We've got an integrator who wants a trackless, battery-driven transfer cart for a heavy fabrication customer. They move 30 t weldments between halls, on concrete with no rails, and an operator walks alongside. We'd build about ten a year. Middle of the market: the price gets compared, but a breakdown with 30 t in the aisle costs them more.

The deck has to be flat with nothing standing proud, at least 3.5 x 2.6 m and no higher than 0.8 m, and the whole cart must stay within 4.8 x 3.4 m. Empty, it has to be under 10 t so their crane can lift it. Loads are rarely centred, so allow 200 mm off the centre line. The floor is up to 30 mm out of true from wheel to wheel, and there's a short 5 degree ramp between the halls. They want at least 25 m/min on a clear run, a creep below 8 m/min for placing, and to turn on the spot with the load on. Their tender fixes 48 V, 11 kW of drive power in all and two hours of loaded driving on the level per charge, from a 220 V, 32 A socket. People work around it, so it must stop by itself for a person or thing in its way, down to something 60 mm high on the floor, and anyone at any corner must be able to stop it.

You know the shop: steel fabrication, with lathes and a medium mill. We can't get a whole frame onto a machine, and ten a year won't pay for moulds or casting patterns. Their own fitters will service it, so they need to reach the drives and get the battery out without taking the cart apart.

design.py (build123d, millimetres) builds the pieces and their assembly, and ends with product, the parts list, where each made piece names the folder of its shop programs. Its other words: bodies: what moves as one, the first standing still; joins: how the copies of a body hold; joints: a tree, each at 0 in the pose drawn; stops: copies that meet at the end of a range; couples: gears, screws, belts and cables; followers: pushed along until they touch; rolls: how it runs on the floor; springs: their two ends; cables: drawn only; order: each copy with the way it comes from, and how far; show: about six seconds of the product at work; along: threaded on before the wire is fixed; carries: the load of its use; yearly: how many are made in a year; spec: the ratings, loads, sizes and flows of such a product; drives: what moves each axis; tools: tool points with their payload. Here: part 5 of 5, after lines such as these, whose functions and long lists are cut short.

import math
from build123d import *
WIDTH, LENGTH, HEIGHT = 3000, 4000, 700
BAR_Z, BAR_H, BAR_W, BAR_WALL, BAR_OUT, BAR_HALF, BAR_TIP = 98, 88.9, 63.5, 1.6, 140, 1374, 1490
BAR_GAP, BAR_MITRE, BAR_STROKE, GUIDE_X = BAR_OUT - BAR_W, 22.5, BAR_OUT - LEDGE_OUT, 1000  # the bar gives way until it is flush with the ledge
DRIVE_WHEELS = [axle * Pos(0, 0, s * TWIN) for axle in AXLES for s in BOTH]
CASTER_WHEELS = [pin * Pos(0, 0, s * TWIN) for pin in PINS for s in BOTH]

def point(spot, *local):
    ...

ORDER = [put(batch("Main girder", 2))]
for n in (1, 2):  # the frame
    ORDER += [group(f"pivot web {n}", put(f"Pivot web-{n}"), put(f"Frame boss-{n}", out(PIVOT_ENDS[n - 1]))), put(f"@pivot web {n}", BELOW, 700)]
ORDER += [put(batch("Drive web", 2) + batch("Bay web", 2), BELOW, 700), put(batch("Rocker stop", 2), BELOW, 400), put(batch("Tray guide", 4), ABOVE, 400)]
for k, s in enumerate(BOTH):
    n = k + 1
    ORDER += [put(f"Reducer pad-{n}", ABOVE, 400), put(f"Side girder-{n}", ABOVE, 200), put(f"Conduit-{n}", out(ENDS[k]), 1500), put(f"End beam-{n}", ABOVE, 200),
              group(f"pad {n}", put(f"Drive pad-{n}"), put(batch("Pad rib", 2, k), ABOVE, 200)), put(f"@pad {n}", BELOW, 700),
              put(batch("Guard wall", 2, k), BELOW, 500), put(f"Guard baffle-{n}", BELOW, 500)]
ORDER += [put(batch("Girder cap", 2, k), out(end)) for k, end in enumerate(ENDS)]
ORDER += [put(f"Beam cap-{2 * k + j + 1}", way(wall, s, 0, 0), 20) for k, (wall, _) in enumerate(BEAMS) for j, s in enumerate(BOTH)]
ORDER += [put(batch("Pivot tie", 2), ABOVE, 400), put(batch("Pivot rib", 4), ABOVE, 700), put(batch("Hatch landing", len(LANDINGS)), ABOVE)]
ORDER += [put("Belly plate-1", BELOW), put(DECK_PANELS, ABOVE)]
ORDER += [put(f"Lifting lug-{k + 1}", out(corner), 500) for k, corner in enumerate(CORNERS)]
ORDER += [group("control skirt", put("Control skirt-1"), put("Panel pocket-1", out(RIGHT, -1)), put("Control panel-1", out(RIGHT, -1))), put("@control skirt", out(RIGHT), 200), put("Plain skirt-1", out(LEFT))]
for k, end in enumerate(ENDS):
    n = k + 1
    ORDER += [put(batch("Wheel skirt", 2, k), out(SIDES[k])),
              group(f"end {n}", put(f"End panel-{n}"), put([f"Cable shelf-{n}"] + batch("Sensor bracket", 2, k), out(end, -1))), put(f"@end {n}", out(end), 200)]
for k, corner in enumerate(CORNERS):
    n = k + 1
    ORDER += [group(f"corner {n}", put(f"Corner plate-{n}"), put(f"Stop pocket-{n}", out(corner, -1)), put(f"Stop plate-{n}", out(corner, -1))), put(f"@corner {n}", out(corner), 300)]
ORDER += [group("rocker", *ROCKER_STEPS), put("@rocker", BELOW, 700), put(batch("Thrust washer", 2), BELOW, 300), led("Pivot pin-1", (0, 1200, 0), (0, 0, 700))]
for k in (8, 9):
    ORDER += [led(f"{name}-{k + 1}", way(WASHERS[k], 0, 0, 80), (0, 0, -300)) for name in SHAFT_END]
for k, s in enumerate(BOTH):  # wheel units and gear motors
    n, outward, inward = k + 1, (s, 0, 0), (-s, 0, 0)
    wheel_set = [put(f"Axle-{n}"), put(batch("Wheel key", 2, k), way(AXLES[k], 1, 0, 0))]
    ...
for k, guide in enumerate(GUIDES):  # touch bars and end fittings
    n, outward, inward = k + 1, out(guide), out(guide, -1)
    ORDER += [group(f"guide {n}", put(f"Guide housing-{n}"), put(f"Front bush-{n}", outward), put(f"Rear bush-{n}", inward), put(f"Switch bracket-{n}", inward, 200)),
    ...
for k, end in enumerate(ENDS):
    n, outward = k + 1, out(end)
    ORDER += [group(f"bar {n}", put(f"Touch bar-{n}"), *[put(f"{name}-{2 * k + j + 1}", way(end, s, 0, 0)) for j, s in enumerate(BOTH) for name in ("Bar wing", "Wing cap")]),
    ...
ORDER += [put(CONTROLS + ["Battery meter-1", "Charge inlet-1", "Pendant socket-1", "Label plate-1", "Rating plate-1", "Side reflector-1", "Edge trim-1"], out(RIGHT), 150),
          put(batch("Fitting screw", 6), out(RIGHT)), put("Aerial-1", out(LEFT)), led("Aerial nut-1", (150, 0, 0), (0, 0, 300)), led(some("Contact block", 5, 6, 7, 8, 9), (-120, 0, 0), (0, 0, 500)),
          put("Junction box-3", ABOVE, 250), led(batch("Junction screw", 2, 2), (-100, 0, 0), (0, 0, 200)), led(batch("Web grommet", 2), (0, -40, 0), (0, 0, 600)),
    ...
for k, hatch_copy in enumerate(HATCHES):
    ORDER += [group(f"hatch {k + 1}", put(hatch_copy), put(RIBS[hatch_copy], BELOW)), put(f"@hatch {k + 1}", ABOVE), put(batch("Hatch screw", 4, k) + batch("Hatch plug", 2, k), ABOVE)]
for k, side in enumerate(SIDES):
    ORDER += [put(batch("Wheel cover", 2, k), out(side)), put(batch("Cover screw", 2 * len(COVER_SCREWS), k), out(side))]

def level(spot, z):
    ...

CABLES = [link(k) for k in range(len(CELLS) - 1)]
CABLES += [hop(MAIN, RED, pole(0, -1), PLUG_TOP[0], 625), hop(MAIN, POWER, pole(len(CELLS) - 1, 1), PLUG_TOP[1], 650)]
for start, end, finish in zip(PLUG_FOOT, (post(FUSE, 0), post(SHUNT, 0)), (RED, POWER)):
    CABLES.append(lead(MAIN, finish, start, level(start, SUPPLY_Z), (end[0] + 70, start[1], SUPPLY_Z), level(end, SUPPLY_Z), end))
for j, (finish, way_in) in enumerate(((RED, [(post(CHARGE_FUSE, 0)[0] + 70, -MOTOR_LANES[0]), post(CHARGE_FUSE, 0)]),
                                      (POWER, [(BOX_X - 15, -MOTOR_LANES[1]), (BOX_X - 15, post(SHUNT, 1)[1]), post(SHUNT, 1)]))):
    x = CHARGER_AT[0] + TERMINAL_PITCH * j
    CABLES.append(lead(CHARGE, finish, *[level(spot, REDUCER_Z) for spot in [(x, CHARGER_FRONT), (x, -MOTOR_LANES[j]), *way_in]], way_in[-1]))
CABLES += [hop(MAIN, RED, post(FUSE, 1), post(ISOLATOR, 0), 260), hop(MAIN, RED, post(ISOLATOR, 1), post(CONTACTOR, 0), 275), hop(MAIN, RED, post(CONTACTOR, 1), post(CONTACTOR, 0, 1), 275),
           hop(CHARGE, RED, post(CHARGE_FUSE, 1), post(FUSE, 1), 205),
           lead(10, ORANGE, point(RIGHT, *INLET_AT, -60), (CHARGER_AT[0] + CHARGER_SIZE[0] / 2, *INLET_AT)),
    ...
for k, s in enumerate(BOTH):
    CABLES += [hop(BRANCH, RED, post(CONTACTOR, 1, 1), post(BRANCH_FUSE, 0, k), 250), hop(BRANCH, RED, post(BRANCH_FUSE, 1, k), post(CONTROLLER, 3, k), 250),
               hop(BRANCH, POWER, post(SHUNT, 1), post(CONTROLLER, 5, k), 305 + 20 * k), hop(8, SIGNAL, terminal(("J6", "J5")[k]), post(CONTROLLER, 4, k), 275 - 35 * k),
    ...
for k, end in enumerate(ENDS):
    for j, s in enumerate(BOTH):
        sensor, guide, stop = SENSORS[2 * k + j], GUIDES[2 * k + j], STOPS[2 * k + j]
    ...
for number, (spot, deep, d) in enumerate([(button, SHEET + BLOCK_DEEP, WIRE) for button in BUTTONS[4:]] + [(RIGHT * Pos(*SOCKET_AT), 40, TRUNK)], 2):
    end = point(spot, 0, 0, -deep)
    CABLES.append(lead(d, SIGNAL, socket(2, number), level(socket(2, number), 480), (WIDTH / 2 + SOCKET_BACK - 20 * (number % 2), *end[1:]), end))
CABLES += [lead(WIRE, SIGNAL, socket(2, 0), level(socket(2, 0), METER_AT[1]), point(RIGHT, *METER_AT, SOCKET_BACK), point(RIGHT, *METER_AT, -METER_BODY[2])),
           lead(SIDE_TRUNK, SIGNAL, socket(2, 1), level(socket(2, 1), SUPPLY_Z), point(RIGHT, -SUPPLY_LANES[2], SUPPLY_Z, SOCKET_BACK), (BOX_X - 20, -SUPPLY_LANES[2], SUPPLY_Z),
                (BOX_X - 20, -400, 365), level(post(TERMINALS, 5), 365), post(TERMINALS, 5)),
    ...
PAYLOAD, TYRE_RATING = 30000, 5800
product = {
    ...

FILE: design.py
    # 48 V: 24 cells of 480 Ah; 96 A loaded on the level, 270 A rated, 315 A on the ramp and 560 A at the controllers' limit. Plus runs through the 640 A plug, the 500 A fuse,
    #   the 630 A isolator and two 600 A contactors in series (120 mm2), then through a 250 A fuse to each controller (50 mm2); minus returns through the shunt and the plug.
    #   The meter reads shunt and isolator through the terminal strip's 1 A fuse. Its two 3 A fuses feed the controllers' key inputs from the isolator, ahead of the contactors:
    #   each controller charges its capacitors from there before the contactors close, and cannot drive on it.
    # 24 V: the converter, 12.5 A, fed from the isolator and the shunt; it feeds the relay board at J1 (fuse 3.15 A), and through it the receiver (J3) and the terminal strip (J2, J4).
    #   A lead of its own feeds the safety relay's two brake outputs, 2.3 A each.
    # 220 V: 17 A from the charge inlet to the charger. Its 60 A run by two 16 mm2 leads: plus through the 80 A charge fuse to the main fuse, minus to the shunt. It runs the battery fan,
    #   and charges only while that turns. The inlet's earth goes to the charger, and by a wire of its own to the earth screw on the frame.
    # Motors: each controller drives its armature by two 50 mm2 leads (135 A, 280 A peak); a multi-core lead carries field, speed sensor, the brake's coil and its release switch
    #   to the terminal box, and a short lead goes on to the brake. A brake takes its plus from the safety relay and its minus from the controller: either one closes it.
    #   For towing, the release handle is unlocked and held: it opens both brakes by Bowden cables, and they close when it is let go. The controllers don't drive meanwhile.
    # Commands: handset (J3) or pendant (J4), as the selector says, gives forward, reverse, left, right, fast, slow and override, each only while its button is held.
    #   J5 and J6 give the controllers one direction and one step: 26, 17 or 6 m/min. Left, right, slow and override set 6 m/min and cut off fast, whatever the sensors see.
    # Steering is fed from the travel output, so it lasts as long as the cart moves: the inner wheel slows, and if the button is held, runs back after 1 m.
    #   With left or right already held as travel begins from rest, it runs back at once, and the cart turns on the spot. Letting go of travel stops both wheels.
    #   The relay board allows such a start only while the safety relay frees both directions, as the turn swings one front corner forward and one rear corner back.
    #   Otherwise the inner wheel runs back only after 1 m, when the cart has backed off.
    # Stop circuit, in two channels to the safety relay: five stop buttons, key switch and charger's interlock; the pendant's stop button (a blind plug stands in for the pendant);
    #   the receiver's contacts for the handset's stop button and a lost link. The relay drops both contactors and both brakes at once. It checks the contactors' mirror contacts,
    #   and starts again only on the reset button. The operator carries handset and pendant; they are left out, like a controller in its own cabinet.
    # Bars and sensors have inputs of their own on the safety relay, for each end. A bar's cam forces both channels open, which drops contactors and brakes; after the reset
    #   only the way toward it stays blocked, so the cart backs off. An end's two sensors watch its whole width from 80 ahead of the panel, and block travel toward anything within 1 m.
    #   The override bridges only them. The relay reads directions, fast, creep and override back at J7, and trips if a step that it withholds is live;
    #   it accepts travel toward a sensor's obstacle only while override and creep are both live.
    # The sensors' fans reach the floor, and their warning field ends below a bar's lower edge: whatever a bar can meet passes through it first. A missing floor echo breaks it too.
    #   The relay's output that frees fast at J2 also runs by a lead to each controller's cutback input; while that is dead, the controller keeps to BLIND_SPEED at most,
    #   from which the cart stops within a bar's stroke. The output comes on after 8 s of straight travel out of creep with the warning field ahead clear, when the bar has
    #   passed all that lay under the fans. A break of that field, however short, a stop, a reversal or creep drops it, and the 8 s begin again.
    # Sensors, bar switches and warning lamps: end junction boxes, trunks, terminal strip. Selector, reset, pilot lamp and pendant socket (18 cores): side junction box, trunk, terminal strip.
    # Control cables have several cores, and carry their own return.
    "cables": CABLES,
    "order": ORDER,
    "show": [{"move": {"roll": 1000}, "seconds": 2.4}, {"move": {"front bar": BAR_STROKE}, "seconds": 0.4}, {"move": {"front bar": 0}, "seconds": 0.4},
             {"move": {"right swivel": 180, "left swivel": 180}, "seconds": 1.2}, {"move": {"roll": 0}, "seconds": 2.4}],
    "spec": {"size": [WIDTH, LENGTH + 2 * BAR_OUT, HEIGHT], "grams": 8000000, "volts": 48, "watts": 11000, "run_hours": 2,
             "loads": [{"on": f"Tyre tread-{n}", "newtons": round(9.81 * TYRE_RATING), "way": [0, 0.2, 1], "at": level(point((DRIVE_WHEELS + CASTER_WHEELS)[n - 1], 0, 0, 0), 0)} for n in (1, 5)]},
}
